To the design office,

We supply mountain huts and radio mast sites, and we build and run our own aircraft. We want a tandem-rotor unmanned cargo helicopter to replace hired crewed flights for the smaller loads. We expect to build about 20 a year.

It must carry 200 kg slung underneath and let the load go on a command from the ground station. Our permit class ends at 600 kg take-off mass, with load and fuel. We want an hour in the air with the full load. Many sites are small, so everything that turns must stay inside a circle 10 m across. Between bases it travels in a closed trailer with 4.5 m length, 1.5 m width and 1.9 m height clear inside. The blades may come off for that, by hand tools in the field.

Design for 1.5 g in flight with the full load, and for a 2 g landing after the load is released, including one that comes down on one side first. If the drive fails, it must still be able to come down under control. Before anyone walks up to a parked aircraft's load point, the crew need a way to make its drive dead. It stands and flies in rain and in summer air up to 35 °C. Our radio and satellite sets run on 28 V DC, so the aircraft's supply must too.

This is a middle-priced working machine: we'll pay for what keeps it flying, not for the last kilogram. We have a general metal workshop and an electronics bench, and the usual suppliers for castings, forgings, composites, plastics, extrusions, gears, heat treatment and circuit boards.

Regards,
Head of flight operations

# The design

**What the brief fixes**

At 600 kg each rotor lifts 2.94 kN in hover and 4.41 kN at 1.5 g. The slung load pulls 200 × 9.81 × 1.5 = 2.94 kN. Landing without it, at about 400 kg and 2 g on one skid's two legs, puts 3.9 kN on each leg.

**Design decisions**

1. **Overlap the rotors.** Two 5 m rotors side by side in plan would need 10 m, the whole landing circle, and masts too far apart for the trailer. Rotors that don't overlap in a 4.5 m body could be about 3.8 m across. Ideal hover power goes with 1/diameter, so they would need 61 kW, against 46 kW plus an overlap loss for 5 m rotors, and leave less for climbing. I set the masts 3,400 mm apart and let the 5 m discs overlap by 32%. The span with rotors turning is 3.4 + 5 = 8.4 m.

2. **Lock the rotors together by gears.** Both hubs stand at 1,580 mm, so the blades must intermesh. With two blades a rotor, they pass a quarter turn apart; three would leave only a sixth. One shaft joins both gearboxes, and the boxes face each other, so equal gear pairs turn the masts opposite ways.

3. **Burn petrol.** Hover should take about 80 kW with overlap, blade drag and gear losses, an estimate to be tested. An hour on batteries would need 80 kWh, some 400 kg at 0.2 kWh/kg. A bought 100 kW turbocharged flat-four does it at 85 kg, plus an estimated 22 kg of petrol an hour. Its centrifugal clutch has a freewheel ahead of the joining shaft, so a stopped engine leaves the rotors free and still in phase.

4. **Put the engine low and the shaft high.** The crankshaft lies at 660 mm and the shaft at 1,110 mm. A toothed belt bridges the 450 mm between them without a train of gears. Pulleys of 30 and 57 teeth, then bevels of 11 and 41, turn 5,500 rpm into 777 rpm, a tip speed of 203 m/s. The engine's 172 N m becomes 172 × 1.9 × 3.73 / 2 = 609 N m a mast. Two aluminium plates hold both pulley shafts, so belt pull stays out of the engine's rubber mounts; an elastic disc takes up their movement.

5. **Support the long shaft in the middle.** The run to the far gearbox is 1.94 m between couplings. A 45 × 2 steel tube that long would whirl at about 1,950 rpm, below its 2,895 rpm. A hanger bearing near mid-span raises that to roughly 7,800 rpm if it is stiff. Its rubber liner lowers this, so the liner's stiffness must be chosen to keep the whirl clear of running speed.

6. **Accept straight bevel teeth.** Spiral teeth run quieter and carry more, but tie 40 pairs a year to a specialist's machine. Straight module 5 teeth can be milled in 16MnCr5, case hardened and lapped in pairs. Noise and tooth life must be proved on a rig. Each box has its own bought oil pump, filter and cooler.

7. **Let each head teeter, and carry blade pull straight across.** A blade of about 1.95 kg/m pulls 1.95 × 81.3² × (2.5² − 0.215²) / 2 = 40 kN; root and tip fittings and the grip bring it to about 48 kN. One steel spindle passes through the hub block and balances one blade against the other. At its 17.8 mm thread relief the stress is 48,000 / 249 = 193 MPa. Each grip turns on two needle bearings and pulls on a roller thrust bearing. That bearing is small and heavily loaded, so I give it a fixed life of 500 hours, to be confirmed.

8. **Stop the blades above the body.** The hub block lands on the yoke at 4°, after a rubber buffer. A blade at flat pitch then still passes about 50 mm over the coolant header tank, the tightest place. At the full 22° of pitch its trailing edge hangs some 40 mm lower, which leaves about 10 mm before the blade bends. That is too little: a flatter header tank is needed and isn't in the model yet. At low speed a sprung plunger holds the teeter to 2.1°; above half speed it flies out.

9. **Make the blades from an extrusion.** Carbon blades would be lighter, but need a mould for each hand and inspection of every lay-up. One 6061 spar die serves both hands, turned end for end. Thin skins on a foam wedge form the tail, and a steel rod in the nose brings the centre of gravity to the quarter chord. The price is more pull and inertia, so the grips are deep: 66 mm over the jaws. Two M14 bolts hold each blade.

10. **Three servos under each swashplate.** The estimated 45 N m of blade pitching moment gives 45 / 0.0905 = 0.5 kN in each pitch link. A servo gives 32 / 0.036 = 0.89 kN at its crank, on each of three rods. Pinch screws close the cranks onto the servo shafts, so play doesn't reach the blades.

11. **Weld a truss and hang a light shell on it.** With all weight taken at mid-body, 1.5 g bends the truss by 4.41 × 1.7 = 7.5 kN m. Over 213 mm between longerons, that is 17.6 kN in each, or about 130 MPa in 25 × 1.5 S355 tube. A load-bearing shell would need large tools and lose its strength at every hatch. The hook hangs midway between the masts, from a 40 mm deep beam that sees 2,943 × 275 / 4 / 2,486 = 81 MPa. The two keels that carry this beam are of the same tube and see more: 1,472 × 1,014 / 4 / 2,486 = 150 MPa. Engine, clutch and exhaust, about 100 kg, add at most 736 × 1,014 / 4 / 2,486 = 75 MPa by their weight. The engine's torque presses one keel down with up to 172 / 0.3 = 573 N, another 573 × 1,014 / 4 / 2,486 = 58 MPa, which makes 283 MPa against 355 MPa.

12. **Bolt the legs on.** The lower leg bolt is 320 mm inboard of the skid. At 3.9 kN the 40 × 6 tube sees 3,920 × 320 / 4,775 = 263 MPa, against a 355 MPa yield. The 40 × 40 × 5 cross beam that carries the legs sees as much where it leaves the truss: 3,920 × 457 / 6,770 = 265 MPa. Each skid is welded to its two legs, so a bent leg means changing that whole side, but four bolts release it and the truss isn't cut.

13. **Let the plastic grow.** Shell panels are thermoformed PC-ABS, 2 mm at the sides and 3 mm at the ends. Their M5 screws sit in 8 mm holes, and in 14 mm holes at the noses, where heat moves the plastic most.

14. **Keep heat, fuel and wiring apart.** Radiator and oil cooler are sized for 49 kW against an estimated 42 kW in hover. A steel shield stands between turbocharger and tank, another between silencer and hook. The 28 V bus gives about 73 A with every steady load at its rating, 5 A more while the hook opens, plus 15 A of charge, from a 100 A generator. Every outlet has its own fuse, and the battery keeps the servos alive if the engine stops.

**Making, at 20 a year**

- Truss and skid gear: sawn or bent tube and laser-cut plate, TIG welded, powder coated. Shims take up weld distortion at the belt cage, legs and tank.
- Heads, swashplates and gearbox cases: turned and milled from aluminium; forging or casting tools wouldn't pay.
- Masts, spindles and pulley shafts: turned alloy steel with ground seats.
- Shell: formed, then trimmed and pierced on a router. End cowls are cemented from two halves.
- Tank: laser-cut, bent and welded 5052. Silencer: welded 304.
- Bought: engine, clutch, belt, bearings, servos, coolers, hook and avionics.

**Assembly and service**

1. Weld the truss; fit skid gear, hook, fire shield and tank.
2. Lower in the belt stage; slide in the engine from the side, then fit exhaust and coolers.
3. Fit the drive shafts, then the gearboxes, built and shimmed on the bench.
4. Phase the masts: one rotor lengthwise when the other lies across. Close the couplings.
5. Fit servos, swashplates and heads, then trays. Run cables along the longerons and hoses clear of the shafts; test the stop circuit.
6. Fit the shell, then the blades; track and balance.

In service, panels unscrew and two jack screws tension the belt.

**Check against the brief**

- 200 kg slung, released remotely: hook rated 450 kg; lift to be tested.
- One hour with full load at 600 kg: **missed**. At an estimated 378 kg without fuel, 22 kg of petrol remains, about 30 litres. At an estimated 30 l/h that is barely the hour, without reserve. With half an hour's reserve it takes 45 litres, and the tank holds 53; one of 83 litres would weigh 2.2 kg more. That reserve costs about 11 kg of payload. So before release the empty aircraft must lose those 11 kg, plus whatever the duplex servos below add. Where they come off has still to be worked out, and a weighing and a measured fuel burn must bear that out; if they don't, the buyer must first choose between less load and less time.
- 10 m circle: met, 8.4 m.
- Trailer: met with blades off, at 4.07 × 1.29 × 1.65 m.
- Blades off by hand tools: met, two bolts each.
- 1.5 g and 2 g: the truss and skid members worked out above hold; spindle, grips and blades still need a fatigue sum with bending and notches; welds and whole load paths to be tested.
- Descent without drive: provided for if engine, clutch or belt fails, to be tested. If the joining shaft, a coupling or a bevel gear breaks, the blades lose their phase and can strike each other. That stays open: these parts need a proven safe life and set inspections. A backup for the servos is **missed**: none has one, so losing one can lose the aircraft. Each must become a duplex servo before release, either half able to work the rod alone on its own fuse and signal line. Its room under the cowl, weight and current must be worked out, and its shared gear tested against jamming. The model that follows has neither these servos nor the saving of 11 kg yet.
- Drive made dead before anyone walks up: provided for, to be tested. The engine can be stopped by radio from a distance, but that doesn't keep it dead, and the button that cuts ignition and fuel sits on top of the body, almost straight above the load point. Someone would have to walk up under the stopped rotors to press it. So a separate radio stop beside the button cuts both from a handset that works at 50 m, where the rotors reach 1.7 + 2.5 = 4.2 m from the load point. Its contact stays latched until the handset releases it. The handset's lamp lights only while ignition and both pumps are read back as dead; without that lamp nobody walks up. The one exception is an aircraft whose master switch is pulled, for that darkens the lamp too. It may be pulled only with the stop latched, and the handset is then tagged. The contact must hold without current, so that the drive is cut again as soon as the switch is pushed in. A lost signal changes nothing, and the flight computer feeds the receiver only while the rotors stand, so a false signal finds it dead in flight. No aircraft may go out before all this is proved, also with a failed speed pickup. A broken wire at the button itself gives no warning, so the button needs regular testing.
- Rain and 35 °C: to be tested. The 46 kW of ideal power is for 15 °C at sea level, and hot mountain air takes more. The buyer must name the highest site, and power and cooling be worked out for it.
- 28 V: met while the engine runs. On the battery alone the supply falls to about 26 V, so the radio and satellite sets must be tested at that, and so must the radio stop with its relays, which works mostly on the battery.
- Middle price at 20 a year: not costed; parts and hours have yet to be priced.

The blades' first lead-lag mode is estimated at 1.35 times rotor speed. A rap test must confirm it before the first run.

design.py (build123d, millimetres) builds the pieces and their assembly, and ends with product, the parts list, where each made piece names the folder of its shop programs. Its other words: bodies: what moves as one, the first standing still; joins: how the copies of a body hold; joints: a tree, each at 0 in the pose drawn; stops: copies that meet at the end of a range; loops: pins that close a linkage; couples: gears, screws, belts and cables; springs: their two ends; cables: drawn only; order: each copy with the way it comes from, and how far; show: about six seconds of the product at work; bends: pressed aside as the other moves; carries: the load of its use; yearly: how many are made in a year; spec: the ratings, loads, sizes and flows of such a product; drives: what moves each axis; tools: tool points with their payload; balances: it walks, flies, swims or balances. Part 1 of 5:

FILE: design.py
"""Tandem-rotor unmanned cargo helicopter. Y runs along the body; end A, with the louvres, lies at -Y."""
import math
from collections import namedtuple
from contextlib import contextmanager
from copy import deepcopy
from functools import cache

from build123d import *


# ---------------------------------------------------------------- skeleton
MAST_Y = 1700
HUB_Z = 1580
ROTOR_R = 2500
SWASH_Z = 1382
SHAFT_Z = 1110
CRANK_Z = 660
AZIMUTH = {"A": -24, "B": -66}  # the two always add up to -90, so the blades intermesh
TEETER = {"A": -0.3, "B": -0.5}
MID_PITCH = 6
CLEARANCE = {3: 3.4, 4: 4.5, 5: 5.5, 6: 6.6, 8: 9, 10: 11}
TIGHT, HOT_TIGHT = 0.02, 0.08  # interference of bearing seats, and of steel cups that aluminium must still grip at 110 C
ENDS = {"A": -1, "B": 1}

# ---------------------------------------------------------------- shell
SKIN, COWL_SKIN = 2, 3
LAP = SKIN + 0.3  # the cowls lie this far under the side panels
SURFACE_TOLERANCE = 0.1
# Waterlines of the hull as control rows: half width, half length, height.
HULL = [(150, 690, 385), (238, 765, 415), (305, 915, 492), (340, 1100, 600), (347, 1275, 718), (334, 1375, 803), (302, 1445, 868), (268, 1545, 900),
        (268, 1680, 917), (268, 1790, 945), (268, 1890, 988), (268, 1985, 1055), (268, 2055, 1130), (261, 2000, 1195), (240, 1925, 1255),
        (170, 1840, 1278), (82, 1775, 1283), (-8, 1730, 1288)]
# A quarter of every waterline, as shares of its half width and half length.
PLAN = [(1, 0), (1, 0.2), (1, 0.38), (1, 0.53), (1, 0.66), (0.985, 0.77), (0.935, 0.87), (0.79, 0.955), (0.55, 0.986), (0.27, 0.995), (0, 1)]
NOSE_FROM, NOSE_LENGTH, NOSE_TAPER, NOSE_POWER = 1100, 935, 0.36, 2.7
COLLAR_CENTRE, COLLAR_R, COLLAR_RISE, COLLAR_BLEND = Vector(0, 1688, 1150), 181, 430, 110
RIM_Z, WAIST_Z, COLLAR_Z = 405, 973, 1376
SEAM_GAP, HALF_CEMENT, GLUE_LINE = 1.5, 0.09, 0.15
BAY_OUTLINE = [(-1, -1), (165, -1), (165, 1300, 80), (-1, 1300)]  # a quarter of the top opening
# Side views of the panels: y, z and corner radius.
UPPER_OUTLINE = [(HALF_CEMENT, WAIST_Z), (1178, WAIST_Z, 30), (1222, 1004, 60), (1718, 1022, 120), (1718, COLLAR_Z), (HALF_CEMENT, COLLAR_Z)]
LOWER_OUTLINE = [(1170, WAIST_Z - SEAM_GAP), (588, RIM_Z), (568, RIM_Z), (552, 535, 20), (478, 535, 20), (494, RIM_Z)]
COWL_OUTLINE = [(580, RIM_Z), (2100, RIM_Z), (2100, COLLAR_Z), (1668, COLLAR_Z), (1664, 1072, 60), (1170, 1034, 20), (580, 475, 20)]
SEAM_SCREWS = [(1103 - 145 * k, 934 - 138 * k) for k in range(4)]
UPPER_SCREWS = [(1184, 1006), (1400, 1030), (1620, 1043), (1692, 1204), (1694, 1350)]
WAIST_SCREWS = [(360 * k, 955) for k in range(-2, 3)]
NOSE_SCREWS = [(1785, 1105), (1785, 1162)]
COWL_SCREWS = SEAM_SCREWS + UPPER_SCREWS + NOSE_SCREWS
PANEL_HOLE, NOSE_HOLE = 8, 14  # in 30 K the plastic moves 1 against the waist rail, and 3.1 against the truss at each nose
PANEL_WASHER, NOSE_WASHER, NOSE_WASHER_THICKNESS, NOSE_PLAY = 15, 24, 2, 0.4
LAMP_AT = (74, 1157)
LOUVRE_TOP, LOUVRE_PITCH, LOUVRE_WIDTH, LOUVRE_RIB = 1266, 67, 36, 32
LOUVRE_ENDS = (195, 200, 212, 222, 228, 225, 212, 190)
PORT_Y, PORT_Z, PORT_SIZE, PORT_CORNER, PORT_NECK = (50, 238), 620, (165, 172), 60, 96
RAIL, RAIL_LENGTH = (30, 60, 3), 1800  # aluminium angle behind the waist seam
CUSHION = 2
RAIL_X, RAIL_SCREW_X, OUTRIGGER_Y = 268 - SKIN - CUSHION, 247, (-800, -140, 140, 800)

# ---------------------------------------------------------------- truss
SQUARE = 25
MAIN_TUBE = {"type": "box", "w": SQUARE, "h": SQUARE, "wall": 1.5, "r": 2.5}
BRACE_TUBE = {"type": "tube", "d": 20, "wall": 1.2}
BEAM = 40
BEAM_TUBE = {"type": "box", "w": BEAM, "h": BEAM, "wall": 5, "r": 6}
FRAME_X = 150
INSIDE_X, OUTSIDE_X = FRAME_X - SQUARE / 2, FRAME_X + SQUARE / 2
PLATE, TAB, HANGER_PLATE = 4, 6, 8
DECK_Z, TOP_Z, KEEL_Z = 1038, 1247, 455  # top of the gearbox decks, top of the truss, middle of the keels
LOWER_Z, UPPER_Z = DECK_Z - PLATE - SQUARE / 2, TOP_Z - SQUARE / 2
UNDER_Z = LOWER_Z - SQUARE / 2
BAY, DIAGONAL_LEAN, STRUT_LEAN, PLAN_LEAN = 566, 51, 50, 59
NOSE_POST_Y, NOSE_POST_HEIGHT = 1775, 140
LOWER_CROSS_Y = (400, 2 * BAY, 2 * MAST_Y - NOSE_POST_Y, NOSE_POST_Y)
UPPER_CROSS_Y = (BAY / 2, 1.5 * BAY, 2.5 * BAY)
TAB_WIDTH, TAB_HOLE = 20, 24
GUSSET, KEEL_HEIGHT = 100, 40
KEEL_TUBE = MAIN_TUBE | {"w": KEEL_HEIGHT, "wall": 2}
CAGE_SHIM, LEG_SHIM, TANK_SHIM = 1.5, 1, 3  # nominal: each is picked to suit the truss as welded and coated
HOOK_WIDTH, HOOK_BOLTS, HOOK_SOCKETS, LOAD_Z = 30, [(-34, 350), (34, 350)], [(-30, 290), (30, 290)], 222

# ---------------------------------------------------------------- skid gear
SKID_D, SKID_WALL, SKID_X = 48, 2, 620
SKID_CORNER_Y, SKID_RISE, SKID_TIP, SKID_BEND_R = 900, 35, 185, 150
LEG_TUBE = {"type": "tube", "d": 40, "wall": 6}
LEG_FOOT_Y, LEG_RAKE, LEG_SPLAY, LEG_LENGTH, LEG_BOLTS = 580, 7, 36.5, 620, (538, 602)
LEG_FLAT_FROM = 470
LEG_SOCKET_TUBE, LEG_SOCKET_LENGTH = {"type": "tube", "d": 45, "wall": 2.3}, 62
BEAM_UP, BEAM_HALF = 434, 235  # up the raked plane of the legs, from the skids' axes
LEG_BRACKET = [(172, 414, 5), (200, 386, 10), (326, 412, 15), (326, 450, 15), (306, 506, 12), (240, 510, 12), (172, 454, 5)]
LEG_BRACKET_WINDOWS = [(262, 428, 26), (299, 478, 20)]

# ---------------------------------------------------------------- gearbox: origin where the axes cross, X toward the pinion
MODULE, PINION_TEETH, WHEEL_TEETH, FACE_WIDTH, PROFILE_SHIFT, BACKLASH = 5, 11, 41, 30, 0.4, 0.4
HOUSING_FOOT, HOUSING_TOP, HOUSING_R, HOUSING_BORE, HOUSING_PILOT = DECK_Z - SHAFT_Z, 46, 113, 216, 88
RIB_CIRCLE_R, RIB_R, RIB_FIRST = 119, 11, 20
PAD_X, PAD_HALF = 130, 54
COVER_TOP, NECK_TOP, NECK_D, SERVO_PLATE = 54, 112, 98, 8
MAST_BEARINGS, PINION_BEARINGS, PINION_HUB_X, SMALL_TAPER_WIDTH = (-80, 70), (108, 156), 174, 18
DRAIN_AT, BREATHER_AT, SUCTION_AT, OIL_LEVEL, JET_ANGLE, JET_UP = (0, 70), (64, -40), (-45, -56), -24, -25, 96
SHIM, SEAL_TOP = 0.5, NECK_TOP - 1.5

# ---------------------------------------------------------------- swashplate and controls
SWASH_TRAVEL, SWASH_TILT, SWASH_DROP = 20, 11, 33
ROD_R, CRANK, SERVO_ANGLES, STAY_R, STAY_ANGLE = 110, 36, (0, 120, 240), 78, 86
SERVO, SERVO_SHAFT_UP, SERVO_FACE, SERVO_SWING = (50, 80, 100), 75, 26, 55
PITCH_LINK_R, DRIVE_LINK_R = 90, 90
SWASH_SPHERE, SWASH_BALL_WIDTH, SWASH_SOCKET_D, SWASH_SOCKET_HALF = 80, 56, 90, 18  # ISO 12240-1, series G, 50 bore
SWASH_BEARING_IN, SWASH_BEARING_OUT = 105, 130
KNEE_ARM, KNEE_LINK, DRIVER_R, STAY_ROOT = 70, 83, 40, (40, 143)
EYE_WIDTH, EAR = 9, 14
BALL_HALF, ROD_END_REACH, ROD_END_GRIP = 10, 36, 13  # ISO 12240-4 rod end, M8, with spacers

# ---------------------------------------------------------------- rotor head: origin at the hub, X along the span, Y the teeter axis
TEETER_RANGE = 4  # on its stop, a blade at flat pitch passes 50 over the header tank and 110 over the deck
HUB_BLOCK, LAND_FROM = (85.5, 64, 62), 16
BUFFER_D, BUFFER, BUFFER_SEAT = 50, 5, 4.4
DROOP_Z, DROOP_D, DROOP_HOLE, DROOP_LUG, DROOP_TRAVEL = 42, 16, 19, 8, 9
DROOP_SPRING = {"wire": 0.45, "outer": 6.6, "active_coils": 16, "free_length": 54, "fitted_length": 23, "ends": "closed"}
YOKE_FOOT, YOKE_NECK, YOKE_FLOOR, YOKE_TOP, YOKE_BOLTS = -92, -48, -32.05, 58, (-80, -60)
CHEEK_IN, CHEEK_OUT, YOKE_HALF, YOKE_R, YOKE_FLAT = 33.05, 49, 32, 27.5, 26
DRIVER_HEIGHT, STUB_D, YOKE_BOLT_D = 16, 36, 11
GRIP_ROOT, FORK_END, FORK_GAP, BLADE_BOLTS = 44, 320, 26, (240, 290)
GRIP_HEIGHT = 66
FORK_THROAT, BLADE_ROOT = 211, 215
GRIP_D, GRIP_BORE = 86, 52.05
INNER_NEEDLES, OUTER_NEEDLES, OUTER_BEARING_AT = (45, 52, 20), (30, 37, 22), 137  # bore, outside and width
SPINDLE_SEAT, THRUST_AT, THRUST_WIDTH, GREASE_AT = 50, 167, 16, 195
HORN_FLAT, HORN_SEAT, HORN_SCREWS, HORN_ARM = 40, (54, 100), (72, 90), 90.5
CHORD, BLADE_MITRE, TIP_CAP = 180, 30, 3
BLADE_WALL, BLADE_SKIN, SKIN_WIDTH, SKIN_LAP, BOND = 1.9, 0.3, 106, 12, 0.18
NOSE_ROD_D, NOSE_ROD_AT, NOSE_ROD_HEAD, CELL_FROM = 9, 11, (13, 3), 18  # places count from the leading edge
PAD_LENGTH, PAD_TOP, CORE_LENGTH, TIP_BLOCK = 100, 24.5, 340, 35

# ---------------------------------------------------------------- belt stage and shafts
BELT_Y, BELT_PITCH, BELT_WIDTH, BELT_BACK, PITCH_LINE = -600, 14, 68, 4, 1.4  # ISO 13050, 14M
SMALL_TEETH, LARGE_TEETH, PULLEY_WIDTH = 30, 57, 70
GROOVE_R, GROOVE_DEPTH, GROOVE_FLARE, TOOTH_TIP_R = 4.8, 6.2, 8, 1.6
CAGE_GAP, CAGE_PLATE, CAGE_POCKET, CAGE_BOLTS_Z = 84, 15, 12.5, (930, 1130, 1190)
CAGE_HALF = INSIDE_X - PLATE - CAGE_SHIM
IDLER_AT, IDLER_D, HALL_AT = (-92, 830), 135, (0, SHAFT_Z - 72)
PULLEY_HUB, HUB_LENGTH, FLANGE, DISC, COUPLING_R = 81, 60, 10, 14, 40
JOURNAL_END = PULLEY_HUB / 2 + 14
DRIVE_TUBE = {"type": "tube", "d": 45, "wall": 2}
TUBE_BOLTS, HANGER_Y = (48, 72), 480
HUB_SEAT, HUB_KEY_AT = HUB_LENGTH - 3, 32
KEYS = {28: (8, 7, 40, 4), 35: (10, 8, 56, 5)}  # DIN 6885 by shaft: width, height, length, depth in the shaft

# ---------------------------------------------------------------- engine, fuel, cooling, electrics
ENGINE_Y, ENGINE_FEET_Y, ENGINE_FEET_X, ISOLATOR = -380, (-350, 50), 115, 40
SILENCER_AT, SILENCER_D, SILENCER_Y, PIPE_D = (-130, 310), 150, (-400, 340), 45
STRAP, STRAP_Y = 3, (-282, 97)
EXHAUST_LEAN, DOWNPIPE_Y, OUTLET_UP, STRAP_UP, BAFFLE_Y, TAILPIPE_INSIDE = 14, 146, 215, 195, (40, -180), 600
TAILPIPE, TAILPIPE_ANGLE, TAILPIPE_BEND_R = (46, 105), 40, 100
COOLER, COOLER_Y, COOLER_TOP = (530, 150, 158), -530, 392
TANK, TANK_Y, TANK_TOP, TANK_WALL, TANK_BEND, TANK_END = (270, 860, 240), 645, 1003, 2, 6, 3  # 53 litres
TANK_PORT, SECOND_PORT, TANK_PORT_D, TANK_PORT_HOLE = (85, 90), (85, 0), 50, 50.2
TANK_BAFFLE_Y, FLAP_D = 145, 32
SHIELD, FUEL_HOSE_AT = 1, (60, 520)
HEAT_SHIELD, HEAT_SHIELD_BEND, HEAT_SHIELD_SCREWS, HEAT_SHIELD_HOLE = (90, 700, 27), 1.5, (-310, 310), 15
RADIATOR, RADIATOR_UP, FAN_D, FAN_DEPTH = (440, 440, 60), 440, 385, 85
HEADER_TOP, HEADER_NECK = 101, (-45, -48, 82)
DOME_Y, DOME_R, DOME_TOP, AERIAL_Y = -908, 82, 1366, -1083
TRAY, TRAY_HALF = 3, 130
LOOM_X, LOOM_Z, LOOM_PITCH, LOOM_LANES, LOOM_GUIDES_Y = OUTSIDE_X + 4, DECK_Z + 8, 7.5, 13, (-760, 220, 850, 1340)
BOARD, BOARD_CORNER, BOARD_HOLE_INSET = (136, 204, 2), 3, 5
ROW_PITCH, SOCKET_X, TERMINAL_X, SOCKET_PEG = 19, 50, 11, (3, 6.17)
BOARD_COVER, COVER_WALL, COVER_FLANGE, GASKET, GASKET_GAP = (142, 210, 45), 2.5, (15, 6), 2.5, 2
PILOT_X, LIGHT_PIPE_D, LIGHT_PIPE_LENGTH = -10, 5, 28


# ================================================================ sketch helpers
def outline(corners):
    """A face through corners (u, v), or (u, v, radius) where the corner is round."""
    with BuildSketch(mode=Mode.PRIVATE) as sketch:
        area = sum(a[0] * b[1] - a[1] * b[0] for a, b in zip(corners, corners[1:] + corners[:1]))
        Polygon(*[c[:2] for c in corners][::1 if area > 0 else -1], align=None)
        for u, v, *radius in corners:
            if radius:
                fillet(sketch.vertices().sort_by_distance((u, v))[0], radius[0])
    return sketch.sketch


def both_sides(half):
    """Corners of a symmetric outline from those of its +u half."""
    return half + [(-u, *rest) for u, *rest in half[::-1]]


def polar(radius, angle, *z):
    return (radius * math.cos(math.radians(angle)), radius * math.sin(math.radians(angle)), *z)


def circle_of(count, radius, z, first=0):
    return [polar(radius, first + 360 * k / count, z) for k in range(count)]


def corners_of(x, y, z):
    return [(i * x, j * y, z) for i in (-1, 1) for j in (-1, 1)]


def tan(degrees):
    return math.tan(math.radians(degrees))


def round_corners(sketch, radius):
    """Fillets every sharp corner on the outline of the sketch being built."""
    edges = sketch.face().outer_wire().order_edges()
    sharp = [b @ 0 for a, b in zip(edges, edges[1:] + edges[:1]) if (a % 1).get_angle(b % 0) > 3]
    fillet([v for v in sketch.vertices() if any((Vector(v) - p).length < 0.01 for p in sharp)], radius)


# ================================================================ feature helpers
X, Y, Z = Vector(1, 0, 0), Vector(0, 1, 0), Vector(0, 0, 1)
PITCH = {3: 0.5, 4: 0.7, 5: 0.8, 6: 1, 8: 1.25, 10: 1.5, 12: 1, 14: 1.5}  # fine for sensors and fuel fittings
LEAD_IN = 0.5
Bore = namedtuple("Bore", "at along d depth kind blind")  # kind: plain, tapped or fit
Turned = namedtuple("Turned", "outside inside grooves threads", defaults=((), (), ()))  # corners (d, z); grooves (d, z0, z1); threads (d, pitch, z0, z1)


def bores(points, along, d, depth, kind="plain", blind=False):
    return [Bore(Vector(p), along, d, depth, kind, blind) for p in points]


def drill(holes):
    """Cuts holes in the part being built: fits get a lead-in, and blind threads three pitches of tap drill beneath them."""
    tools = []
    for h in holes:
        mouth, r = Plane(h.at, z_dir=h.along), h.d / 2
        side = [(r + LEAD_IN, 0), (r, LEAD_IN), (r, h.depth)] if h.kind == "fit" else [(r, 0), (r, h.depth)]
        if h.kind == "tapped" and h.blind:
            side += [(r - PITCH[h.d] / 2, h.depth), (r - PITCH[h.d] / 2, h.depth + 3 * PITCH[h.d])]
        section = Face(Wire.make_polygon([(u, 0, v) for u, v in [(0, 0), *side, (0, side[-1][1])]]))
        tools.append(mouth * Solid.revolve(section, 360, Axis.Z))
    add(tools, mode=Mode.SUBTRACT)


def stepped(start, *steps):
    """Corners of a stepped shaft or bore from its start and each step's (diameter, end)."""
    ends = [start, *(z for _, z in steps)]
    return [(d, z) for k, (d, _) in enumerate(steps) for z in ends[k:k + 2]]


def half_section(spec):
    """Radius and z round a turned piece's section, with a lead-in on every square outside edge."""
    inside = spec.inside or [(0, spec.outside[0][1]), (0, spec.outside[-1][1])]
    loop, out = [Vector(d / 2, z) for d, z in [*spec.outside, *inside[::-1]]], []
    loop = [p for a, p, b in zip(loop[-1:] + loop, loop, loop[1:] + loop) if (p - a).length and a.X + p.X + b.X]
    for a, p, b in zip(loop[-1:] + loop, loop, loop[1:] + loop):
        into, onward = (p - a).normalized(), (b - p).normalized()
        square = p.X and into.cross(onward).Z > 0.999 and min((p - a).length, (b - p).length) > 2.4 * LEAD_IN
        out += [p - into * LEAD_IN, p + onward * LEAD_IN] if square else [p]
    return [(p.X, p.Y) for p in out]


def in_bore(spec, d, z):
    """Whether a groove or thread of that diameter at z belongs to the bore rather than the outside."""
    at = lambda corners: next((a[0] for a, b in zip(corners, corners[1:]) if a[1] <= z <= b[1]), 0)
    return abs(at(spec.inside) - d) < abs(at(spec.outside) - d)


def turned(spec, holes=(), keys=()):
    """A piece revolved about Z, with its grooves, holes and key seats (diameter, z) on the +X side."""
    with BuildPart() as part:
        with BuildSketch(Plane.XZ):
            Polygon(*half_section(spec), align=None)
            for d, z0, z1 in spec.grooves:
                with Locations((d / 2, z0)):
                    Rectangle(10, z1 - z0, align=(Align.MAX if in_bore(spec, d, (z0 + z1) / 2) else Align.MIN, Align.MIN), mode=Mode.SUBTRACT)
        revolve(axis=Axis.Z)
        for d, z in keys:
            width, height, length, depth = KEYS[d]
            with BuildSketch(Plane.YZ.offset(d / 2 - depth)):
                with Locations((0, z)):
                    SlotOverall(length, width, rotation=90)
            extrude(amount=height, mode=Mode.SUBTRACT)
        if holes:
            drill(holes)
    return part.part


def ring(inside, outside, height, start=0):
    return Turned(stepped(start, (outside, start + height)), stepped(start, (inside, start + height)))


def double_ended(half, relief, thread):
    """A shaft that is alike at both ends, from the corners, relief and thread of its +Z half."""
    return Turned([(d, -z) for d, z in half[::-1]] + half, (), *([cut, (*cut[:-2], -cut[-1], -cut[-2])] for cut in (relief, thread)))


def keyway_depth(bore):
    return bore / 2 + 3.3  # DIN 6885


def keyway(bore):
    Box(keyway_depth(bore), KEYS[bore][0], 400, align=(Align.MIN, Align.CENTER, Align.CENTER), mode=Mode.SUBTRACT)


def plate(face, thickness, holes=()):
    with BuildPart() as part:
        extrude(face, thickness, dir=Z)
        if holes:
            drill(holes)
    return part.part


def tube(section, length, start=0, end=0, holes=()):
    """A sawn length along Z from 0; start and end are mitres, which rise toward +X."""
    with BuildPart() as part:
        with BuildSketch(Plane.XY.offset(-50)):
            if section["type"] == "box":
                RectangleRounded(section["w"], section["h"], section["r"])
            else:
                Circle(section["d"] / 2)
            if "wall" in section:
                offset(amount=-section["wall"], mode=Mode.SUBTRACT)
        extrude(amount=length + 100)
        split(bisect_by=Plane((0, 0, 0), z_dir=(-tan(start), 0, 1)))
        split(bisect_by=Plane((0, 0, length), z_dir=(tan(end), 0, -1)))
        if holes:
            drill(holes)
    return part.part


def block(size, at, radius=0, mode=Mode.ADD):
    """A box about a point, in the part being built, with its upright edges rounded."""
    box = Solid.make_box(*size, Plane(Vector(at) - Vector(size) / 2))
    add(box.fillet(radius, box.edges().filter_by(Axis.Z)) if radius else box, mode=mode)


def boss(d, length, at, along=Z, mode=Mode.ADD):
    add(Solid.make_cylinder(d / 2, length, Plane(at, z_dir=along)), mode=mode)


# ================================================================ list of pieces
PIECES, SHAPES = {}, {}
SHELL_ABS = ("PC-ABS V0", "#b0c8d8 paint")  # flame-retardant, under a fuel-proof paint
FRAME_STEEL = ("structural steel S355", "black paint")
BLACK_7075 = ("aluminium 7075-T6", "#18181a anodised aluminium")
PLAIN_7075 = ("aluminium 7075-T6", "anodised aluminium")
PLAIN_6061 = ("aluminium 6061-T6", "anodised aluminium")
SHEET_5052 = ("aluminium 5052-H32", "aluminium")
BLADE_6061 = ("aluminium 6061-T6", "#e4e4e2 paint")
BLADE_FOAM = ("foam", "#e4e4e2 plastic")  # rigid, with closed cells
ALLOY_STEEL = ("alloy steel 42CrMo4", "zinc steel")  # from bar tempered to 30 HRC
GEAR_STEEL = ("case-hardening steel 16MnCr5", "steel")
STAINLESS = ("stainless steel 304", "stainless steel")
EXHAUST_STEEL = ("stainless steel 304", "#2e2622 paint")  # silicone paint for 650 C


def listed(name, function, entry):
    PIECES[name], SHAPES[name] = entry, cache(function)
    return SHAPES[name]


def title(function):
    return function.__name__.removeprefix("make_").replace("_", " ").capitalize()


def thread(male, d, pitch, start, end):
    return {"male": male, "d": d, "pitch": pitch, "from": tuple(start), "to": tuple(end)}


def tapped(holes):
    return [thread(False, h.d, PITCH[h.d], h.at, h.at + h.along * h.depth) for h in holes if h.kind == "tapped"]


def turned_threads(spec):
    return [thread(not in_bore(spec, d, (z0 + z1) / 2), d, pitch, Z * z0, Z * z1) for d, pitch, z0, z1 in spec.threads]


def made(material, finish, **more):
    return lambda f: listed(title(f), f, {"folder": f.__name__.removeprefix("make_"), "material": material, "finish": finish, **more})


def bought(what, grams, finish="steel", material="steel", **more):
    return lambda f: listed(title(f), f, {"bought": what, "grams": grams, "finish": finish, "material": material, **more})


# ================================================================ shell
def fair(rows, t):
    """The fair curve (a cubic B-spline) that control rows give, at t from 0 to 1."""
    beyond = lambda a, b: [2 * p - q for p, q in zip(a, b)]
    at = t * (len(rows) - 1)
    k = min(max(int(at), 0), len(rows) - 2)
    s = at - k
    weights = ((1 - s) ** 3, 3 * s ** 3 - 6 * s * s + 4, -3 * s ** 3 + 3 * s * s + 3 * s + 1, s ** 3)
    near = [beyond(*rows[:2]), *rows, beyond(*rows[:-3:-1])][k:k + 4]
    return [sum(w * v for w, v in zip(weights, column)) / 6 for column in zip(*near)]


def hull_point(along, up):
    """The hull's +X side: along runs from -1 to 1 between the two ends, up from 0 at the belly to 1 at the crown."""
    width, length, z = fair(HULL, up)
    across, y = fair(PLAN, abs(along))
    taper = 1 - NOSE_TAPER * (max(y * length - NOSE_FROM, 0) / NOSE_LENGTH) ** NOSE_POWER
    ray = Vector(across * width * taper, y * length, z) - COLLAR_CENTRE
    reach, rise = ray.length, ray.normalized().Z
    if rise > 0:  # the mast collar grows out of the deck with a blend
        collar = 1 / math.sqrt((1 - rise ** 2) / COLLAR_R ** 2 + (rise / COLLAR_RISE) ** 2)
        blend = COLLAR_BLEND * math.tanh(3 * rise)
        reach = max(reach, collar) + max(blend - abs(reach - collar), 0) ** 3 / (6 * blend ** 2)
    x, y, z = COLLAR_CENTRE + ray.normalized() * reach
    return Vector(x, math.copysign(y, along), z)


def under_hull(along, up, depth, step=1e-4):
    outward = (hull_point(along + step, up) - hull_point(along - step, up)).cross(hull_point(along, up) - hull_point(along, up - step))
    return hull_point(along, up) - outward.normalized() * depth


LAYER = {"cowl": (LAP, LAP + COWL_SKIN), "upper": (0, SKIN), "lower": (0, SKIN)}  # depths of each wall's faces under the hull
# Patches of the hull from which the panels are trimmed: first, last and count along, and the same upward.
PATCH = {"cowl": ((0, 1.01, 46), (0, 0.965, 64)), "upper": ((-0.01, 0.76, 40), (0.5, 1, 36)), "lower": ((-0.68, 0.68, 23), (0, 0.6, 28))}


@cache
def hull_face(patch, depth):
    alongs, ups = ([a + (b - a) * k / (n - 1) for k in range(n)] for a, b, n in PATCH[patch])
    lines = [Edge.make_spline([under_hull(a, u, depth) for a in alongs], parameters=list(range(len(alongs)))) for u in ups]
    return Shell.make_loft([Wire(line) for line in lines]).face()


@cache
def hull_sheet(patch):
    outer, inner = (hull_face(patch, depth) for depth in LAYER[patch])
    rims = [Face.make_surface_from_curves(a, b) for a, b in zip(outer.edges(), inner.edges())]
    return Solid(Shell([outer, inner, *rims])).fix()


@cache
def on_hull(y, z):
    """The place on the hull's +X side that shows at y, z in the side view; its Z points outward."""
    along, up = min(((a / 20, u / 40) for a in range(17) for u in range(40)), key=lambda p: math.dist(tuple(hull_point(*p))[1:], (abs(y), z)))
    along, step = math.copysign(along, y), 1e-5
    for _ in range(8):
        at = hull_point(along, up)
        a, b = (hull_point(along + step, up) - at) / step, (hull_point(along, up + step) - at) / step
        outward = a.cross(b)
        along += ((y - at.Y) * b.Z - (z - at.Z) * b.Y) / outward.X
        up += ((z - at.Z) * a.Y - (y - at.Y) * a.Z) / outward.X
    return Plane(at, z_dir=outward).location


def mirrored(place):
    """The matching place on the hull's -X side."""
    (x, y, z), (i, j, k) = place.position, place.z_axis.direction
    return Plane((-x, y, z), z_dir=(-i, j, k)).location


def freeform(solid):
    """Gives a sculpted piece its modelling tolerance: at the kernel's default, meshes of such large faces run to millions of facets."""
    solid = deepcopy(solid)
    for corner in solid.vertices():
        corner.wrapped.TShape().UpdateTolerance(SURFACE_TOLERANCE)
    return solid


@cache
def cowl():
    return panel("cowl", COWL_OUTLINE, COWL_SCREWS)


def panel_hole(at):
    return NOSE_HOLE if at in NOSE_SCREWS else PANEL_HOLE


def panel(patch, corners, screws):
    with BuildPart() as part:
        with BuildSketch(Plane.YZ.offset(HALF_CEMENT)):
            add(outline(corners))
        extrude(amount=400)
        add(hull_sheet(patch), mode=Mode.INTERSECT)
        add([on_hull(*at) * Solid.make_cylinder(panel_hole(at) / 2, 14, Plane.XY.offset(-7)) for at in screws], mode=Mode.SUBTRACT)
    return part.part


def other_hand(piece):
    with BuildPart() as part:
        mirror(piece, Plane.YZ)
    return part.part


@made(*SHELL_ABS)
def make_cowl_right():
    """Each end cowl is formed in two halves and cemented along its centre line"""
    return freeform(cowl())


@made(*SHELL_ABS)
def make_cowl_left():
    return freeform(other_hand(cowl()))


def louvres():
    """One column of cooling slots, seen from below."""
    with BuildSketch(mode=Mode.PRIVATE) as sketch:
        for k, end in enumerate(LOUVRE_ENDS):
            with Locations(((end + LOUVRE_RIB) / 2, LOUVRE_TOP - k * LOUVRE_PITCH)):
                RectangleRounded(end - LOUVRE_RIB, LOUVRE_WIDTH, 14)
    return sketch.sketch


@cache
def louvred_cowl():
    with BuildPart() as part:
        add(cowl())
        with BuildSketch(Plane.XY.offset(RIM_Z - 10)):
            add(louvres())
        extrude(amount=400, mode=Mode.SUBTRACT)
    return part.part


@made(*SHELL_ABS)
def make_louvred_cowl_right():
    return freeform(louvred_cowl())


@made(*SHELL_ABS)
def make_louvred_cowl_left():
    return freeform(other_hand(louvred_cowl()))


@cache
def upper_panel():
    """Half of an upper side panel: the whole is longer than the router's table"""
    with BuildPart() as part:
        add(panel("upper", UPPER_OUTLINE, UPPER_SCREWS))
        with BuildSketch(Plane.XY.offset(COLLAR_Z)):
            add(outline(BAY_OUTLINE))
        extrude(amount=-200, mode=Mode.SUBTRACT)
    return part.part


@made(*SHELL_ABS)
def make_upper_panel_right():
    with BuildPart() as part:
        add(upper_panel())
        with Locations(on_hull(*LAMP_AT)):
            Cylinder(6, 14, mode=Mode.SUBTRACT)
    return freeform(part.part)


@made(*SHELL_ABS)
def make_upper_panel_left():
    return freeform(other_hand(upper_panel()))


LOWER_SCREWS = WAIST_SCREWS + both_sides(SEAM_SCREWS)


@cache
def lower_panel():
    return panel("lower", both_sides(LOWER_OUTLINE), LOWER_SCREWS)


@made(*SHELL_ABS)
def make_lower_panel():
    return freeform(lower_panel())


def engine_port():
    """Two lobes that clear the cylinder heads, and a neck between them."""
    with BuildSketch(mode=Mode.PRIVATE) as sketch:
        with Locations(*[(y, PORT_Z) for y in PORT_Y]):
            RectangleRounded(*PORT_SIZE, PORT_CORNER)
        with Locations((sum(PORT_Y) / 2, PORT_Z)):
            Rectangle(PORT_SIZE[0], PORT_NECK)
        fillet(sketch.vertices().sort_by_distance((sum(PORT_Y) / 2, PORT_Z))[:4], 10)
    return sketch.sketch


@made(*SHELL_ABS)
def make_ported_panel():
    with BuildPart() as part:
        add(lower_panel())
        with BuildSketch(Plane.YZ):
            add(engine_port())
        extrude(amount=400, mode=Mode.SUBTRACT)
    return freeform(part.part)


RAIL_HOLES = (bores([(0, y, UNDER_Z - TAB - z) for y, z in WAIST_SCREWS], X, CLEARANCE[6], RAIL[2])
              + bores([(RAIL_X - RAIL_SCREW_X, y, 0) for y in OUTRIGGER_Y], Z, CLEARANCE[6], RAIL[2]))


@made(*PLAIN_6061)
def make_waist_rail():
    """Lies along Y with its heel on the axis; fitted turned over about Y."""
    width, height, wall = RAIL
    with BuildPart() as part:
        with BuildSketch(Plane.XZ):
            Polygon((0, 0), (width, 0), (width, wall), (wall, wall), (wall, height), (0, height), align=None)
        extrude(amount=RAIL_LENGTH / 2, both=True)
        drill(RAIL_HOLES)
    return part.part


@made("rubber EPDM", "black rubber")
def make_rail_cushion():
    """Bonded between the rail and the upper panels, it shears as they grow with heat"""
    return plate(Rectangle(RAIL_LENGTH, RAIL[1], align=(Align.CENTER, Align.MAX)), CUSHION, bores([(y, z - UNDER_Z + TAB) for y, z in WAIST_SCREWS], Z, PANEL_HOLE, CUSHION))


NOSE_BUSH = Turned([*stepped(-COWL_SKIN - NOSE_PLAY - SURFACE_TOLERANCE, (7.5, 0), (NOSE_WASHER, 0.8)), (NOSE_WASHER - 4, NOSE_WASHER_THICKNESS)],
                   stepped(-COWL_SKIN - NOSE_PLAY - SURFACE_TOLERANCE, (5.2, NOSE_WASHER_THICKNESS)))


@made(*PLAIN_6061)
def make_nose_bush():
    """The screw clamps its spigot to the stud, and the cowl slides under its flange."""
    return turned(NOSE_BUSH)


@bought("edge trim for a 3 to 5 panel, 970 long", 45, SHELL_ABS[1], "rubber EPDM")
def make_collar_lip():
    rim = COLLAR_R * math.sqrt(1 - ((COLLAR_Z - COLLAR_CENTRE.Z) / COLLAR_RISE) ** 2)
    with BuildPart() as part:
        with BuildSketch(Plane.XZ):
            add(outline([(rim + 0.5, 0), (rim - 0.5, 4, 3), (rim - 9, 4, 3), (rim - 7, -6), (rim - 4.2, -6), (rim - 5.8, 0)]))
        revolve(axis=Axis.Z)
    return freeform(part.part)


@bought("bonded nut plate M5, floating and self-locking", 3, threads=[thread(False, 5, 0.8, Z * 0, Z * -7)])
def make_nut_plate():
    with BuildPart() as part:
        with BuildSketch():
            SlotOverall(30, 12)
            Circle(2.5, mode=Mode.SUBTRACT)
        extrude(amount=-1)
        with BuildSketch():
            Circle(4.5)
            Circle(2.5, mode=Mode.SUBTRACT)
        extrude(amount=-7)
    return part.part


@bought("panel lamp, 12 mm, 28 V 1 W", 15, "chrome", threads=[thread(True, 12, 1, Z * 0, Z * -16)])
def make_side_lamp():
    return turned(Turned([*stepped(-22, (12, 0), (28, 3)), (24, 8), (14, 12)]))


# ================================================================ truss and skid gear
LEG_PLANE = Pos(0, LEG_FOOT_Y, SKID_D / 2) * Rot(X=LEG_RAKE)
POST_FOOT = (LEG_PLANE * Pos(FRAME_X, 0, BEAM_UP + BEAM / 2)).position
KEEL_HALF = LEG_FOOT_Y - (KEEL_Z - SKID_D / 2) * tan(LEG_RAKE) - BEAM / 2 / math.cos(math.radians(LEG_RAKE))
STRUT_RUN = 2 * BAY - POST_FOOT.Y - SQUARE / 2
WEB = UPPER_Z - LOWER_Z - SQUARE


def nose_stud(at):
    """Place, length and mitre of a stud that runs from its disc under the cowl, square to it, to the nose post."""
    seat = on_hull(*at) * Pos(Z=-LAP - COWL_SKIN - NOSE_PLAY - NOSE_WASHER_THICKNESS)
    inward = -seat.z_axis.direction
    return Plane(seat.position, x_dir=X - inward * inward.X, z_dir=inward).location, (OUTSIDE_X - seat.position.X) / inward.X, inward.get_angle(-X)


# Sawn lengths: section, length on the axis, and the mitres of both ends.
CUTS = {
    "Lower longeron": (MAIN_TUBE, 2 * NOSE_POST_Y + SQUARE),
    "Upper longeron": (MAIN_TUBE, 5 * BAY + 100),
    "Cross tube": (MAIN_TUBE, 2 * INSIDE_X),
    "Diagonal": (BRACE_TUBE, math.hypot(WEB, WEB * tan(DIAGONAL_LEAN)), DIAGONAL_LEAN, DIAGONAL_LEAN),
    "End diagonal": (BRACE_TUBE, (WEB - PLATE) * math.hypot(1, tan(DIAGONAL_LEAN)), DIAGONAL_LEAN, DIAGONAL_LEAN),
    "Plan brace": (BRACE_TUBE, 2 * math.hypot(INSIDE_X, INSIDE_X * tan(PLAN_LEAN)), PLAN_LEAN, PLAN_LEAN),
    "Post": (MAIN_TUBE, UNDER_Z - POST_FOOT.Z, LEG_RAKE, 0),
    "Strut": (MAIN_TUBE, math.hypot(STRUT_RUN, STRUT_RUN / tan(STRUT_LEAN)), STRUT_LEAN - 90, STRUT_LEAN),
    "Keel": (KEEL_TUBE, 2 * KEEL_HALF, LEG_RAKE, -LEG_RAKE),
    "Hook beam": (KEEL_TUBE, 2 * INSIDE_X),
    "Cross beam": (BEAM_TUBE, 2 * BEAM_HALF),
    "Nose post": (MAIN_TUBE, NOSE_POST_HEIGHT),
    "Lower nose stud": ({"type": "round", "d": 12}, nose_stud(NOSE_SCREWS[0])[1], 0, nose_stud(NOSE_SCREWS[0])[2]),
    "Upper nose stud": ({"type": "round", "d": 12}, nose_stud(NOSE_SCREWS[1])[1], 0, nose_stud(NOSE_SCREWS[1])[2]),
}
STUD_HOLES = bores([(0, 0, 0)], Z, 5, 14, "tapped", blind=True)


@made(*FRAME_STEEL)
def make_lower_longeron():
    return tube(*CUTS["Lower longeron"])


@made(*FRAME_STEEL)
def make_upper_longeron():
    return tube(*CUTS["Upper longeron"])


@made(*FRAME_STEEL)
def make_cross_tube():
    return tube(*CUTS["Cross tube"])


@made(*FRAME_STEEL)
def make_diagonal():
    return tube(*CUTS["Diagonal"])


@made(*FRAME_STEEL)
def make_end_diagonal():
    return tube(*CUTS["End diagonal"])


@made(*FRAME_STEEL)
def make_plan_brace():
    return tube(*CUTS["Plan brace"])


@made(*FRAME_STEEL)
def make_post():
    return tube(*CUTS["Post"])


@made(*FRAME_STEEL)
def make_strut():
    return tube(*CUTS["Strut"])


@made(*FRAME_STEEL)
def make_keel():
    return tube(*CUTS["Keel"])


@made(*FRAME_STEEL)
def make_hook_beam():
    return tube(*CUTS["Hook beam"])


@made(*FRAME_STEEL)
def make_cross_beam():
    return tube(*CUTS["Cross beam"])


@made(*FRAME_STEEL)
def make_nose_post():
    return tube(*CUTS["Nose post"])


@made(*FRAME_STEEL)
def make_lower_nose_stud():
    return tube(*CUTS["Lower nose stud"], STUD_HOLES)


@made(*FRAME_STEEL)
def make_upper_nose_stud():
    return tube(*CUTS["Upper nose stud"], STUD_HOLES)


@made(*FRAME_STEEL)
def make_stud_disc():
    return plate(Circle(NOSE_WASHER / 2), NOSE_WASHER_THICKNESS, bores([Z * 0], Z, CLEARANCE[5], NOSE_WASHER_THICKNESS))


GEARBOX_FEET = [polar(RIB_CIRCLE_R, RIB_FIRST + a) for a in (0, 60, 180, 240)]


@made(*FRAME_STEEL)
def make_deck():
    """The gearbox's pilot drops into the slot and slides home against its inboard end."""
    with BuildSketch() as face:
        add(outline([(132, 168, 5), (-95, 168, 5), (-132, 70, 20), (-132, -70, 20), (-95, -168, 5), (132, -168, 5)]))
        with Locations((-6, 0)):
            SlotCenterToCenter(12, HOUSING_PILOT + 0.4, mode=Mode.SUBTRACT)
        with Locations(*GEARBOX_FEET):
            Circle(CLEARANCE[10] / 2, mode=Mode.SUBTRACT)
        with Locations((DRAIN_AT[0] - 6, DRAIN_AT[1])):
            SlotCenterToCenter(12, 30, mode=Mode.SUBTRACT)
    return plate(face.sketch, PLATE)


TAB_HOLES = bores([(TAB_HOLE, 0, TAB)], -Z, 6, TAB, "tapped")
OUTRIGGER_HOLES = bores([(RAIL_SCREW_X - FRAME_X, 0, TAB)], -Z, 6, TAB, "tapped")


@made(*FRAME_STEEL)
def make_tab():
    half, end = TAB_WIDTH / 2, TAB_HOLE + 11
    return plate(outline([(0, -half), (end, -half, 6), (end, half, 6), (0, half)]), TAB, TAB_HOLES)


@made(*FRAME_STEEL)
def make_outrigger():
    end = RAIL_SCREW_X - FRAME_X + 11
    return plate(outline([(-6, -18, 2), (end, -11, 5), (end, 11, 5), (-6, 18, 2)]), TAB, OUTRIGGER_HOLES)


@made(*FRAME_STEEL)
def make_gusset():
    return plate(outline([(14, 0), (GUSSET, 0), (GUSSET, 8), (8, GUSSET), (0, GUSSET), (0, 14)]), PLATE)


@made(*FRAME_STEEL)
def make_cargo_lug():
    """Straddles the hook beam; its Y is the height above the ground."""
    (reach, low), top, notch = HOOK_BOLTS[1], KEEL_Z + 14, SQUARE / 2 + 0.15
    return plate(outline(both_sides([(reach + 20, low - 18, 14), (30, top, 4), (notch, top), (notch, KEEL_Z - KEEL_HEIGHT / 2)])), PLATE, bores(HOOK_BOLTS, Z, 10.5, PLATE))


@bought("cargo hook, 450 kg, with electric release 28 V 140 W and load cell", 1400, "#18181a anodised aluminium", "aluminium")
def make_cargo_hook():
    """Its load beam is drawn latched, as one with the body"""
    with BuildPart() as part:
        with BuildSketch(Plane.YZ):
            add(outline(both_sides([(60, LOAD_Z + 33, 12), (60, HOOK_BOLTS[0][1] + 16, 14)])))
        extrude(amount=HOOK_WIDTH / 2, both=True)
        with BuildSketch(Plane.YZ):
            add(outline([(-48, LOAD_Z + 40), (-48, LOAD_Z - 22, 35), (56, LOAD_Z - 16, 25), (56, LOAD_Z + 40)]))
            with Locations((0, LOAD_Z + 15)):
                SlotOverall(54, 30, mode=Mode.SUBTRACT)
        extrude(amount=8, both=True)
        for at in HOOK_SOCKETS:
            boss(16, 12, (HOOK_WIDTH / 2, *at), X)
        drill(bores([(HOOK_WIDTH / 2, *at) for at in HOOK_BOLTS], -X, 10.2, HOOK_WIDTH))
    return part.part


@made(*STAINLESS)
def make_hook_shield():
    """Stands between the silencer and the hook."""
    return plate(outline(both_sides([(78, LOAD_Z + 5, 12), (78, HOOK_BOLTS[0][1] + 30, 12)])), SHIELD, bores(HOOK_BOLTS, Z, CLEARANCE[10], SHIELD))


def shim_strip(width, stations, screw, thickness):
    low, high = stations[0] - 11, stations[-1] + 11
    return plate(outline([(u, v, 3) for v, u in both_sides([(width / 2, low), (width / 2, high)])]), thickness, bores([X * at for at in stations], Z, CLEARANCE[screw], thickness))


@made(*STAINLESS)
def make_cage_shim():
    return shim_strip(CAGE_PLATE, CAGE_BOLTS_Z, 8, CAGE_SHIM)


@made(*STAINLESS)
def make_leg_shim():
    return shim_strip(20, LEG_BOLTS, 10, LEG_SHIM)


@made(*SHEET_5052)
def make_tank_shim():
    return shim_strip(TAB_WIDTH, [TAB_HOLE], 6, TANK_SHIM)


CAGE_PLATE_Y = (CAGE_GAP + CAGE_PLATE) / 2


@made(*FRAME_STEEL)
def make_cage_cheek():
    with BuildSketch() as face:
        add(outline(both_sides([(61, CAGE_BOLTS_Z[0] - 16 - SHAFT_Z, 6), (61, UPPER_Z + 6 - SHAFT_Z, 6)])))
        with Locations((0, 25), (0, -135)):
            RectangleRounded(60, 70, 20, mode=Mode.SUBTRACT)
        with Locations(*both_sides([(CAGE_PLATE_Y, z - SHAFT_Z) for z in CAGE_BOLTS_Z])):
            Circle(CLEARANCE[8] / 2, mode=Mode.SUBTRACT)
    return plate(face.sketch, PLATE)


@made(*FRAME_STEEL)
def make_engine_bearer():
    return plate(RectangleRounded(2 * FRAME_X + 12, 64, 5), 6, bores(both_sides([(ENGINE_FEET_X, 0, 6)]), -Z, CLEARANCE[10], 6))


HANGER_FEET = both_sides([(60, 0)])
HANGER_PLATE_HOLES = bores([(*p, HANGER_PLATE) for p in HANGER_FEET], -Z, 8, HANGER_PLATE, "tapped")


@made(*FRAME_STEEL)
def make_hanger_plate():
    return plate(RectangleRounded(2 * FRAME_X + 12, 36, 5), HANGER_PLATE, HANGER_PLATE_HOLES)


def on_leg(length):
    return Pos(SKID_X) * Rot(Y=-LEG_SPLAY) * Pos(Z=length)


@made(*FRAME_STEEL)
def make_leg_bracket():
    with BuildSketch() as face:
        add(outline(LEG_BRACKET))
        for u, v, d in LEG_BRACKET_WINDOWS + [(on_leg(s).position.X, on_leg(s).position.Z, 10.5) for s in LEG_BOLTS]:
            with Locations((u, v)):
                Circle(d / 2, mode=Mode.SUBTRACT)
    return plate(face.sketch, PLATE)


def skid_notch(hand):
    skid = Y.rotate(Axis.X, -LEG_RAKE).rotate(Axis.Y, hand * LEG_SPLAY)
    return Bore(skid * -25, skid, SKID_D, 50, "plain", False)


def leg_holes(hand):
    return bores([(0, -BEAM / 2, s) for s in LEG_BOLTS], Y, 10.2, BEAM) + [skid_notch(hand)]


def leg(hand):
    """Two flats let its top go freely between the brackets, and seat the shims."""
    with BuildPart() as part:
        add(tube(LEG_TUBE, LEG_LENGTH, holes=leg_holes(hand)))
        for side in (-1, 1):
            block((BEAM, 2 * LEG_SHIM, LEG_LENGTH), (0, side * BEAM / 2, LEG_FLAT_FROM + LEG_LENGTH / 2), mode=Mode.SUBTRACT)
    return part.part


@made(*FRAME_STEEL)
def make_leg_right():
    return leg(1)


@made(*FRAME_STEEL)
def make_leg_left():
    return leg(-1)


@made(*FRAME_STEEL)
def make_leg_socket():
    return tube(LEG_SOCKET_TUBE, LEG_SOCKET_LENGTH, holes=[skid_notch(1)])


SKID_END = Vector(0, SKID_CORNER_Y) + Y.rotate(Axis.X, SKID_RISE) * SKID_TIP
SKID_BENDS = ([SKID_END, Y * SKID_CORNER_Y, Y * -SKID_CORNER_Y, SKID_END.rotate(Axis.Z, 180)], SKID_BEND_R, SKID_D, SKID_WALL)


def bent_tube(points, radius, d, wall=0):
    with BuildPart() as part:
        with BuildLine() as path:
            FilletPolyline(*points, radius=radius)
        with BuildSketch(Plane(points[0], z_dir=Vector(points[1]) - points[0])):
            Circle(d / 2)
            if wall:
                Circle(d / 2 - wall, mode=Mode.SUBTRACT)
        sweep(path=path.wire())
    return part.part


@made(*FRAME_STEEL)
def make_skid():
    return bent_tube(*SKID_BENDS)


@bought("ribbed tube plug 48 x 2", 10, "black plastic", "LDPE")
def make_skid_plug():
    """Its ribs are drawn pressed flat"""
    return turned(Turned([*stepped(-14, (SKID_D - 2 * SKID_WALL + 0.08, 0), (SKID_D, 3)), (40, 6)], stepped(-14, (38, 0), (0, 6))))


# ================================================================ gearbox
HEAD_UP, SWASH_UP = HUB_Z - SHAFT_Z, SWASH_Z - SHAFT_Z
STUB_FOOT = HEAD_UP + YOKE_FOOT - DRIVER_HEIGHT
HOUSING = Turned(stepped(-88, (HOUSING_PILOT, HOUSING_FOOT), (282, HOUSING_TOP)), stepped(-88, (0, -83), (54, MAST_BEARINGS[0] - SHIM), (62 - HOT_TIGHT, -64), (HOUSING_BORE, HOUSING_TOP)))
CARTRIDGE_SCREWS = circle_of(6, 45, PAD_X)
FACET = Edge.make_line((100, -88), (PAD_X, -PAD_HALF - 3))
SIGHT_PORT = Bore(FACET @ 0.5 + Z * OIL_LEVEL, Z.cross(FACET % 0), 14, 32, "tapped", False)
SUCTION_PORT = Bore(Vector(PAD_X, *SUCTION_AT), -X, 12, 36, "tapped", False)
JET_PORT = Bore(Vector(polar(NECK_D / 2, JET_ANGLE, JET_UP)), -Vector(polar(1, JET_ANGLE)), 8, 17, "tapped", False)
HOUSING_HOLES = (bores(circle_of(6, RIB_CIRCLE_R, HOUSING_TOP, RIB_FIRST), -Z, 8, 17, "tapped", True)
                 + bores([(*p, HOUSING_FOOT) for p in GEARBOX_FEET], Z, 10, 19, "tapped", True) + bores([(*DRAIN_AT, HOUSING_FOOT)], Z, 10, 8, "tapped")
                 + bores([(z, x, y) for x, y, z in CARTRIDGE_SCREWS], -X, 6, 13, "tapped", True) + bores([(PAD_X, 0, 0)], -X, 76, 30, "fit") + [SUCTION_PORT, SIGHT_PORT])


@made(*PLAIN_6061)
def make_gearbox_housing():
    """Holds 1.1 litres of oil, which covers the lower bearing and reaches the mesh and the pinion's rollers."""
    with BuildPart() as part:
        with BuildSketch(Plane.XY.offset(-100)) as plan:
            Circle(HOUSING_R)
            with PolarLocations(RIB_CIRCLE_R, 4, RIB_FIRST + 60, 240):
                Circle(RIB_R)
            Polygon((50, -94), FACET @ 0, FACET @ 1, (PAD_X, PAD_HALF + 3), (70, 80), align=None)
            round_corners(plan, 9)
        extrude(amount=200)
        add(turned(HOUSING), mode=Mode.INTERSECT)
        drill(HOUSING_HOLES)
    return part.part


SLEEVE_SCREW_R, SLEEVE_SCREW_FIRST = 43, STAY_ANGLE + 45

COVER = Turned(stepped(38.5, (HOUSING_BORE - 0.06, HOUSING_TOP), (256, COVER_TOP), (NECK_D, NECK_TOP)),
               stepped(38.5, (202, HOUSING_TOP), (78, MAST_BEARINGS[1] - 2), (75 - HOT_TIGHT, MAST_BEARINGS[1] + 20 + SHIM), (67, SEAL_TOP - 9), (56, SEAL_TOP - 8), (62 - TIGHT, NECK_TOP)), [(212.9, 40.5, 43.2)])
COVER_HOLES = (bores(circle_of(6, RIB_CIRCLE_R, COVER_TOP, RIB_FIRST), -Z, CLEARANCE[8], 8) + bores([(*BREATHER_AT, COVER_TOP)], -Z, 10, 8, "tapped")
               + bores(circle_of(4, SLEEVE_SCREW_R, NECK_TOP, SLEEVE_SCREW_FIRST), -Z, 5, 12, "tapped", True) + [JET_PORT])


@made(*PLAIN_6061)
def make_gearbox_cover():
    """Cooled oil enters between the seal and the bearing that carries the lift, and runs down through that bearing onto the wheel."""
    return turned(COVER, COVER_HOLES)


CARTRIDGE = Turned(stepped(PINION_BEARINGS[0], (75.96, PAD_X), (104, PAD_X + 10), (74, 186)),
                   stepped(PINION_BEARINGS[0], (62 - HOT_TIGHT, PINION_BEARINGS[0] + SMALL_TAPER_WIDTH), (55, PINION_BEARINGS[1]), (62 - HOT_TIGHT, 186)), [(72.9, 120, 122.7)])
CARTRIDGE_HOLES = bores(CARTRIDGE_SCREWS, Z, CLEARANCE[6], 10)


@made(*PLAIN_6061)
def make_pinion_cartridge():
    return turned(CARTRIDGE, CARTRIDGE_HOLES)


PINION_SPACER = ring(35.1, 43, PINION_BEARINGS[1] - PINION_BEARINGS[0] - SMALL_TAPER_WIDTH - SHIM)


@made(ALLOY_STEEL[0], "steel")
def make_pinion_spacer():
    """Takes the force of the hub's nut from cone to cone; the shim on it is chosen to leave the rollers 1 kN of preload."""
    return turned(PINION_SPACER)


WHEEL_SEAT, WHEEL_WEB, WHEEL_SCREW_R, WHEEL_PHASE = -46, -32, 38, 45
MAST = Turned(stepped(MAST_BEARINGS[0], (35 + TIGHT, -62), (43, -58), (98, WHEEL_SEAT), (53.97, -30), (52, MAST_BEARINGS[1]), (45 + TIGHT, NECK_TOP), (44, STUB_FOOT),
                      (STUB_D - 0.03, HEAD_UP + YOKE_FLOOR - BUFFER_SEAT)))
MAST_HOLES = (bores(circle_of(6, WHEEL_SCREW_R, -58, WHEEL_PHASE), Z, 10, 12, "tapped")
              + bores([(0, -STUB_D / 2, HEAD_UP + z) for z in YOKE_BOLTS], Y, YOKE_BOLT_D + 0.02, STUB_D, "reamed")
              + bores([(0, STUB_D / 2, STUB_FOOT + DRIVER_HEIGHT / 2)], -Y, 6, 4, blind=True))


@made(*ALLOY_STEEL)
def make_mast():
    return turned(MAST, MAST_HOLES)


# Each gear lies along +Z with the apex of its cone at the origin. After hardening, a pair is polished in the tumbler, lapped together and kept as a set.
CONE_DISTANCE = MODULE * math.hypot(PINION_TEETH, WHEEL_TEETH) / 2
TOE = 1 - FACE_WIDTH / CONE_DISTANCE


def on_back_cone(teeth, height, share=1):
    """Diameter and z of a point that stands so high above the pitch cone, at a share of the cone distance."""
    cone = math.asin(MODULE * teeth / 2 / CONE_DISTANCE)
    return share * (MODULE * teeth + 2 * height * math.cos(cone)), share * (CONE_DISTANCE * math.cos(cone) - height * math.sin(cone))


def tooth_gap(teeth, shift):
    """The section of the gap that lies on +X, at the heel: involute flanks of the virtual spur gear and a full round root."""
    cone, pressure = math.asin(MODULE * teeth / 2 / CONE_DISTANCE), math.radians(20)
    pitch_r = MODULE * teeth / 2 / math.cos(cone)
    base_r, involute = pitch_r * math.cos(pressure), lambda a: math.tan(a) - a
    half_gap = (MODULE * (math.pi / 2 - 2 * shift * math.tan(pressure)) + BACKLASH / 2) / 2 / pitch_r - involute(pressure)
    low, high = max((shift - 0.9) * MODULE, base_r - pitch_r + 0.05), (shift + 1.1) * MODULE
    ray = Vector(math.sin(cone), 0, math.cos(cone))

    def point(height, angle):
        d, z = on_back_cone(teeth, height)
        p = Vector(polar(d / 2, math.degrees(angle / math.cos(cone)), z))
        return p * (CONE_DISTANCE / p.dot(ray))

    heights = [low + (high - low) * k / 5 for k in range(6)]
    flanks = [[point(h, side * (half_gap + involute(math.acos(base_r / (pitch_r + h))))) for h in heights] for side in (1, -1)]
    root = Edge.make_three_point_arc(flanks[0][0], point((shift - 1.25) * MODULE, 0), flanks[1][0])
    return [Edge.make_spline(flanks[0][::-1]), root, Edge.make_spline(flanks[1])]


def cut_teeth(teeth, shift, first):
    edges = tooth_gap(teeth, shift)
    lift = ((edges[0] @ 0 + edges[2] @ 1) / 2 - edges[1] @ 0.5) * 0.3
    mouth = Wire.make_polygon([edges[2] @ 1, edges[2] @ 1 + lift, edges[0] @ 0 + lift, edges[0] @ 0], close=False)
    section = Wire([*edges, *mouth.edges()])
    gap = Solid.make_loft([section.scale(share, about=(0, 0, 0)) for share in (TOE - 0.04, 1.03)], ruled=True)
    add([Rot(Z=first + 360 * k / teeth) * gap for k in range(teeth)], mode=Mode.SUBTRACT)


def shaft_end(start):
    """Steps, relief and thread of a keyed end that takes a coupling hub and its nut. It ends inside the disc, so a drive tube lifts out sideways."""
    shoulder, tip = start + HUB_SEAT - 1, start + HUB_LENGTH + DISC - 1
    return [(27.98, shoulder), (20, tip)], (17.8, shoulder, shoulder + 3.2), (20, 1.5, shoulder + 3.2, tip)


PINION_TIP, WHEEL_TIP = (1 + PROFILE_SHIFT) * MODULE, (1 - PROFILE_SHIFT) * MODULE
PINION_END = shaft_end(PINION_HUB_X)
PINION = Turned([on_back_cone(PINION_TEETH, PINION_TIP, TOE), on_back_cone(PINION_TEETH, PINION_TIP),
                 *stepped(on_back_cone(PINION_TEETH, -6)[1], (43, PINION_BEARINGS[0] - SHIM), (35 + TIGHT, PINION_HUB_X - 1), *PINION_END[0])], (), [PINION_END[1]], [PINION_END[2]])
PINION_KEYS = [(28, PINION_HUB_X + HUB_KEY_AT)]
WHEEL = Turned([on_back_cone(WHEEL_TEETH, WHEEL_TIP, TOE), on_back_cone(WHEEL_TEETH, WHEEL_TIP), (195, -WHEEL_SEAT)],
               [(144, on_back_cone(WHEEL_TEETH, WHEEL_TIP, TOE)[1]), (141, -WHEEL_WEB), *stepped(-WHEEL_WEB, (54, -WHEEL_SEAT))])
WHEEL_HOLES = bores(circle_of(6, WHEEL_SCREW_R, -WHEEL_SEAT), -Z, 10.2, WHEEL_WEB - WHEEL_SEAT)


@made(*GEAR_STEEL, threads=turned_threads(PINION))
def make_bevel_pinion():
    with BuildPart() as part:
        add(turned(PINION, keys=PINION_KEYS))
        cut_teeth(PINION_TEETH, PROFILE_SHIFT, 180)
    return part.part


@made(*GEAR_STEEL)
def make_bevel_wheel():
    with BuildPart() as part:
        add(turned(WHEEL, WHEEL_HOLES))
        cut_teeth(WHEEL_TEETH, -PROFILE_SHIFT, 0)
    return part.part


def plug(d, height):
    with BuildPart() as part:
        with BuildSketch():
            RegularPolygon(0.7 * d, 6, major_radius=False)
        extrude(amount=height)
        boss(d, 8, (0, 0, 0), -Z)
    return part.part


@bought("magnetic drain plug M10 with captive seal", 15, threads=[thread(True, 10, 1.5, Z * 0, Z * -8)])
def make_drain_plug():
    return plug(10, 7)


@bought("filler and breather plug M10", 20, "brass", "brass", threads=[thread(True, 10, 1.5, Z * 0, Z * -8)])
def make_breather():
    return plug(10, 18)
